**Hand-over after visit: vial tray for a contract analysis laboratory**

The laboratory runs 12 x 32 mm chromatography vials in autosamplers whose drawers take microplates. It wants a tray that holds 54 vials upright, serves as a bench rack, and goes straight into the drawer.

**Must fit**
- Microplate nest, flat floor, opening 128.3 to 128.6 by 86.1 to 86.4 mm. Footprint to ANSI/SLAS 1: 127.76 x 85.48 mm, each within 0.25 mm, corners R1.6 to R4.8, sides unbroken.
- Vials: 11.6 mm diameter, 32 mm tall, heel rounded about 1 mm, 4 g full. Some carry a 0.1 mm label. They must drop in under their own weight.
- The sampler is taught the first and last positions on a centred tray at 20 °C, and works out the rest as an even rectangular grid.

**Targets**
- Septum centre within 2 mm of its taught place.
- Vial undersides at most 2 mm above the nest floor, or the needle strikes glass; all level within 0.3 mm.
- At least 8 mm of vial free for fingers.
- Needle thrust up to 20 N. A plate gripper squeezes the long sides with 26 N; its pads are 10 mm high, centred 11 mm above the nest floor.
- Loaded mass under 400 g, the gripper's limit.
- Use at 4 to 40 °C. Spills of methanol and acetonitrile; cleaning with water, 70% ethanol and dilute bleach. No standing liquid.
- Numbering starts back left and runs in rows along the long side. Users must see which way round the tray goes and count no more than five places from a mark. Marks must survive solvent wiping.

**Commercial**
- 200 a year, works cost under 15 dollars.
- We are a general labware maker: moulding, sheet work, printing, machining, thermoforming and assembly in house, with the usual suppliers of plastics, metals, hardware and tooling.

## Design

**Do 54 vials fit at all?**

The footprint is fixed, so I start by counting walls. The sampler wants an even rectangular grid, and 54 suggests 9 by 6. Across the short side that means six bores and seven walls. I want at least 1.5 mm of plastic everywhere below the mouths, because a thinner wall bends away from a cutter and is easily damaged. Seven walls take 10.5 mm. With 12.5 mm bores the total is 75 + 10.5 = 85.5 mm, already over the 85.48 mm available. With 12.2 mm bores it is 83.7 mm, which leaves 1.78 mm to spare. A 10 by 6 grid would waste places and would also need a pitch near 12.5 mm, leaving webs of only 0.3 mm.

So the bore is 12.2 mm. An 11.6 mm vial has 0.6 mm of play in it, and a label takes 0.2 mm of that. The pitch is 13.7 mm across, which gives 1.5 mm webs, and 14 mm along, which gives 1.8 mm.

**How deep to hold a vial**

The gripper pads reach from 6 to 16 mm above the nest floor, so there must be wall there. Fingers need 8 mm of vial, which keeps the top of everything below 25.5 mm. The septum target decides where to go between those limits.

A vial can lean until it touches the bore at the bottom on one side and at the mouth on the other. With the deck at 22 mm, a 1.5 mm floor and a lead-in 0.87 mm deep, the upper contact is 19.6 mm above the floor. The lower one is 1 mm up, where the vial's rounded heel ends, so they are 18.6 mm apart. The top of the vial can then be off by 0.6 x 31 / 18.6 - 0.3 = 0.70 mm. The tray also floats in the widest nest by 0.42 mm one way and 0.46 mm the other, or 0.62 mm diagonally. Together that is 1.3 mm.

The worst case is a tray at the low limit of its footprint, at 4 °C. The float grows to about 0.94 mm, the outermost well creeps inwards by 0.13 mm, and the total is about 1.8 mm. A 16 mm block would just cover the pads, but its shorter bores would bring the same sum to about 2.2 mm. I keep 22 mm.

The other layout is two drilled sheets on posts. It uses less plastic, but has no wall where the gripper presses. A 0.5 mm shift between sheets 20 mm apart would also move every septum by 0.8 mm. A single block has no such joint and needs no fasteners.

**What it is made of**

The block is 240 cm³. The wells remove 130 cm³ and the drains 1 cm³, leaving about 109 cm³. In aluminium that is 109 x 2.7 = 294 g, and with 216 g of vials the gripper would lift 510 g against its 400 g limit. Acetal mills well, but bleach attacks it. Acrylic and ABS do not stand up to acetonitrile. Polypropylene bears everything on the list and weighs 109 x 0.90 = 98 g, so the loaded tray is 314 g.

**Milled or moulded**

At 15 dollars and 200 trays, the whole year's budget is 3,000 dollars. A mould with 54 core pins would swallow that before the first tray. Moulding would also want the thick places cored out from below, and draft: half a degree over 20.5 mm opens each bore by 0.36 mm, out of webs that start at 1.5 mm. Resin printing brings a material that solvents attack. Filament printing leaves layers that can soak up spills, and ties up a printer for hours per tray.

Milling needs no mould, so the cost aim settles it. I use blue, stress-relieved PP plate, 30 mm thick, which leaves stock under the 23 mm part to hold it by. That plate is the only thing bought.

The process shapes the part in three ways. The walls and wells are cut from one zero, so the grid is true to the faces that locate it. More than half of the block becomes chips and the rest may move, so the base is faced last, once the block has settled. The corner between bore and floor is R0.5, left by a bull-nose mill; it rinses clean and clears the rounded heel of the vial.

**Floor, drain and mouth**

The floor is 1.5 mm thick and flat, below the 2 mm limit. The underside is one plane lying on the nest floor, so the needle only presses the plastic and does not bend it. Beside the drain, the flat bottom of a vial has roughly 63 mm² of floor to bear on. Even if the glass touches a tenth of that, 20 / 6.3 = 3.2 MPa, far below the 30 MPa or so at which PP yields.

A drain in the middle of the floor would be covered by the vial. I put a 4 mm hole 3.9 mm behind the centre, so that it reaches 5.9 mm out, past the 5.8 mm radius of a centred vial. If the vial sits hard back, the hole still opens under its rounded heel.

Each mouth gets a 60 degree countersink, 0.5 mm a side. It removes the burr and catches a vial up to 0.8 mm off centre. The price is a thin land at the deck, 0.5 mm between rows.

**Marks, and the uneven margins**

Ink does not hold well on PP and would not outlast solvent wiping. Raised numerals would need a very small cutter around 54 numbers. I choose raised ticks, read like a rule: 3.6 mm long at 1 and at the tens, 2.5 mm at the other fives, 1.4 mm elsewhere. All are 1.2 mm wide and 1 mm high, and each stands behind and to the left of its well.

The tick for position 1 falls in a rounded corner. With the grid centred on the block it would overhang the R4.7 corner by about 0.3 mm. The sampler is taught its end positions, so the grid need not be centred. I push it to the front and right, where the margins are 1.5 mm, and leave 2.06 mm on the left and 3.28 mm at the back. The tick then stands 0.4 mm inside the edge.

**Making order**

There is nothing to assemble. Deck up, the shop mills the walls, deck, ticks, wells, drains and countersinks. Then it turns the block into soft jaws, faces the base and deburrs the drains. The footprint is measured at 20 °C, the wells are gauged, and the tray is washed and bagged.

**Check against the brief**

- *54 positions, even grid:* met, 9 by 6 at 14 and 13.7 mm.
- *Footprint:* met at 127.76 x 85.48 mm, R4.7, unbroken. At 40 °C the length grows by 127.76 x 20 x 0.00012 = 0.31 mm. A tray at the standard's upper limit would then be 128.32 mm long and stick in the smallest nest, so the shop must hold the length to +0.1 mm.
- *Septum within 2 mm:* not yet shown. The sum gives about 1.8 mm at worst with 12.2 mm bores, and 1.9 mm if they come out 0.1 mm wider, the most the shop may allow. The last 0.1 mm must cover well position and base bow, which still need tolerances.
- *Vial underside:* 1.5 mm upright and about 1.8 mm at the raised edge of a leaning vial, or 1.86 mm in the widest bore. Under 2 mm is met only if floor error and base bow together stay within 0.14 mm; otherwise the floor must be thinner. Level within 0.3 mm: missed at the edge, which lean alone lifts by 0.6 x 9.6 / 18.6 = 0.31 mm. Either the bores get tighter, or the laboratory agrees to measure at the middle, which rises half as much; also to be tested on finished trays.
- *Free vial:* met, 11.5 mm above the deck and 10.5 mm above the ticks.
- *Vial drops in:* to be tested, with labels; 0.4 mm of play remains.
- *Needle, 20 N:* met, as worked above.
- *Gripper, 26 N:* met. I take the thinnest wall as a strip 10 mm high and 1.5 mm thick, fixed across one bore: 26 x 12.2 / 8 = 40 N·mm over 3.75 mm³ is 10.6 MPa, about a third of PP's yield, which leaves room for its loss of strength at 40 °C.
- *Loaded mass:* met, 314 g.
- *Temperature:* met, with that length limit.
- *Spills and cleaning:* met by the choice of PP. Chlorinated and aromatic solvents swell it if they stand, and an autoclave may warp the base.
- *No standing liquid:* not met while the tray stands: on a flat nest floor or bench the drains run slowly, and they empty freely only when the tray is lifted, which is still to be tested. A gap thin enough to fit under the vials would itself hold liquid, so the tray can be released only if the laboratory accepts that a spill waits until the tray is lifted out and drained.
- *Marks:* met, at most four places from a long or medium tick. The user must still count the tens, which numerals would have spared.
- *Way round:* met by sight only, from the long corner tick and the front and right margins without ticks. Nothing stops a tray going in reversed; the sample order is then reversed and the wells lie 1.9 mm off. That hazard stays open until the laboratory says whether it needs a check at loading.
- *Cost:* not costed. One piece, plain plate, two set-ups and no mould serve the aim, but plate price and machine time for 54 wells must be added up against the 15 dollars before release.

design.py (build123d, millimetres) builds the pieces and their assembly, and ends with product, the parts list, where each made piece names the folder of its shop programs. Its other words: bodies: what moves as one, the first standing still; order: each copy with the way it comes from, and how far; carries: the load of its use; yearly: how many are made in a year; spec: the ratings, loads, sizes and flows of such a product.

FILE: design.py
from build123d import *


# Block: the base mates with a microplate nest (ANSI/SLAS 1, SBS plate). Its front is the long wall at the piece's -y.
LENGTH = 127.76
WIDTH = 85.48
HEIGHT = 22
CORNER_R = 4.7

# Wells: each takes a 12 x 32 autosampler vial (vial 12x32 hole, 12.0 to 12.5)
COLUMNS, ROWS = 9, 6
PITCH_X, PITCH_Y = 14, 13.7
WELL_D = 12.2
WALL = 1.5
LEAD_IN, LEAD_ANGLE = 0.5, 60  # a side, included; the countersink deburrs the square mouth and guides the vial
FLOOR = 1.5  # flat, it sets the vial's height under the needle
FLOOR_R = 0.5  # rinses clean and clears the vial's heel
DRAIN_D, DRAIN_Y = 4, 3.9  # at the back of each floor, so that a seated vial leaves it open
MOUTH_D = WELL_D + 2 * LEAD_IN
WELL_DEPTH = HEIGHT - FLOOR
SPAN_X, SPAN_Y = (COLUMNS - 1) * PITCH_X, (ROWS - 1) * PITCH_Y
FIRST_X = (LENGTH - WELL_D) / 2 - WALL - SPAN_X
FIRST_Y = (WELL_D - WIDTH) / 2 + WALL + SPAN_Y
WELLS = [(FIRST_X + column * PITCH_X, FIRST_Y - row * PITCH_Y) for row in range(ROWS) for column in range(COLUMNS)]

# Position scale: a raised tick behind and left of each well, counted from the back left corner in rows of nine.
TICK_X, TICK_Y = -6.6, 5.4  # from the centre of the well
TICK_W, TICK_H = 1.2, 1
TICK_SHORT, TICK_MEDIUM, TICK_LONG = 1.4, 2.5, 3.6
TICKS = [(x + TICK_X, y + TICK_Y, TICK_LONG if n == 1 or n % 10 == 0 else TICK_MEDIUM if n % 5 == 0 else TICK_SHORT)
         for n, (x, y) in enumerate(WELLS, 1)]

# Handling
TRAY_GRAMS = 98
TRAY_N, VIAL_N = TRAY_GRAMS / 100, 0.04  # weights of the empty tray and of one full vial
VIALS_N = len(WELLS) * VIAL_N
LOADED_N = TRAY_N + VIALS_N
NEEDLE_N, GRIPPER_N = 20, 26  # thrust through a septum and squeeze of a plate gripper
LIFT, NEST_DEPTH = 30, 10  # travels off the bench and into a nest
GRIP = [WIDTH / 2, 0, HEIGHT / 2]  # middle of the front wall, as the tray stands
NEEDLE_AT = [ROWS // 2 * PITCH_Y - FIRST_Y, FIRST_X + SPAN_X / 2, FLOOR]  # floor of a middle well, as the tray stands


def make_tray():
    with BuildPart() as tray:
        # Block, solid between the wells and flat below
        with BuildSketch():
            RectangleRounded(LENGTH, WIDTH, CORNER_R)
        extrude(amount=HEIGHT)

        # Wells with their lead-ins and floor radii
        with Locations(Plane.XY.offset(HEIGHT)), Locations(*WELLS):
            CounterSinkHole(WELL_D / 2, MOUTH_D / 2, WELL_DEPTH, LEAD_ANGLE)
        fillet(tray.edges().filter_by_position(Axis.Z, FLOOR, FLOOR), FLOOR_R)

        # Drains
        with BuildSketch():
            with Locations(*WELLS), Locations((0, DRAIN_Y)):
                Circle(DRAIN_D / 2)
        extrude(amount=FLOOR + FLOOR_R, mode=Mode.SUBTRACT)

        # Ticks
        with BuildSketch(Plane.XY.offset(HEIGHT)):
            for x, y, length in TICKS:
                with Locations((x, y)):
                    SlotOverall(length, TICK_W, rotation=90)
        extrude(amount=TICK_H)
    return tray.part


if __name__ == "__main__":
    tray = make_tray()
    assembly = Compound(children=[
        Location((0, 0, 0), (0, 0, 90)) * tray,  # Tray-1
    ])

product = {
    "name": "Autosampler vial tray, 54 positions",
    "yearly": 200,
    "pieces": {"Tray": {"folder": "tray", "material": "PP", "finish": "#0f6fc8 plastic"}},
    "bodies": {"tray": ["Tray-1"]},
    "order": [{"put": ["Tray-1"]}],
    "carries": [{"on": ["Tray-1"], "newtons": VIALS_N + NEEDLE_N}],
    "spec": {
        "size": [WIDTH, LENGTH, HEIGHT + TICK_H],
        "grams": TRAY_GRAMS,
        "mates": [["Tray-1", "SBS plate"], ["Tray-1", "vial 12x32 hole"]],
        "wetted": ["Tray-1"],  # by spills, condensate and cleaning only; the sample stays in its vial
        "meets": ["water", "ethanol", "bleach", "methanol", "acetonitrile"],
        "range_c": [4, 40],
        "loads": [
            {"on": "Tray-1", "newtons": NEEDLE_N, "way": [0, 0, -1], "at": NEEDLE_AT},
            {"on": "Tray-1", "newtons": GRIPPER_N, "way": [-1, 0, 0], "at": GRIP},  # one jaw of the pair
        ],
        "acts": [  # the tray is fetched empty, and goes to the instrument and back with all its vials
            {"act": "lift", "mate": "bench", "from": 0, "to": LIFT, "grip": "Tray-1", "at": GRIP,
             "by": ["weight"], "curve": [[0, TRAY_N], [LIFT, TRAY_N]], "source": "worked"},
            {"act": "vial into hole", "mate": "vial 12x32", "from": WELL_DEPTH, "to": 0, "hold": "Tray-1",
             "by": ["weight"], "curve": [[WELL_DEPTH, -VIAL_N], [0, -VIAL_N]], "source": "worked"},
            {"act": "lift loaded", "mate": "bench", "from": 0, "to": LIFT, "grip": "Tray-1", "at": GRIP,
             "by": ["weight", "54 full vials"], "curve": [[0, LOADED_N], [LIFT, LOADED_N]], "source": "worked"},
            {"act": "plate in nest", "mate": "SBS nest", "from": NEST_DEPTH, "to": 0, "grip": "Tray-1", "at": GRIP,
             "by": ["weight", "54 full vials"], "curve": [[NEST_DEPTH, -LOADED_N], [0, -LOADED_N]], "source": "worked"},
            {"act": "plate from nest", "mate": "SBS nest", "from": 0, "to": NEST_DEPTH, "grip": "Tray-1", "at": GRIP,
             "by": ["weight", "54 full vials"], "curve": [[0, LOADED_N], [NEST_DEPTH, LOADED_N]], "source": "worked"},
            {"act": "tube from hole", "mate": "vial 12x32", "from": 0, "to": WELL_DEPTH, "hold": "Tray-1",
             "by": ["weight"], "curve": [[0, VIAL_N], [WELL_DEPTH, VIAL_N]], "source": "worked"},
        ],
    },
}
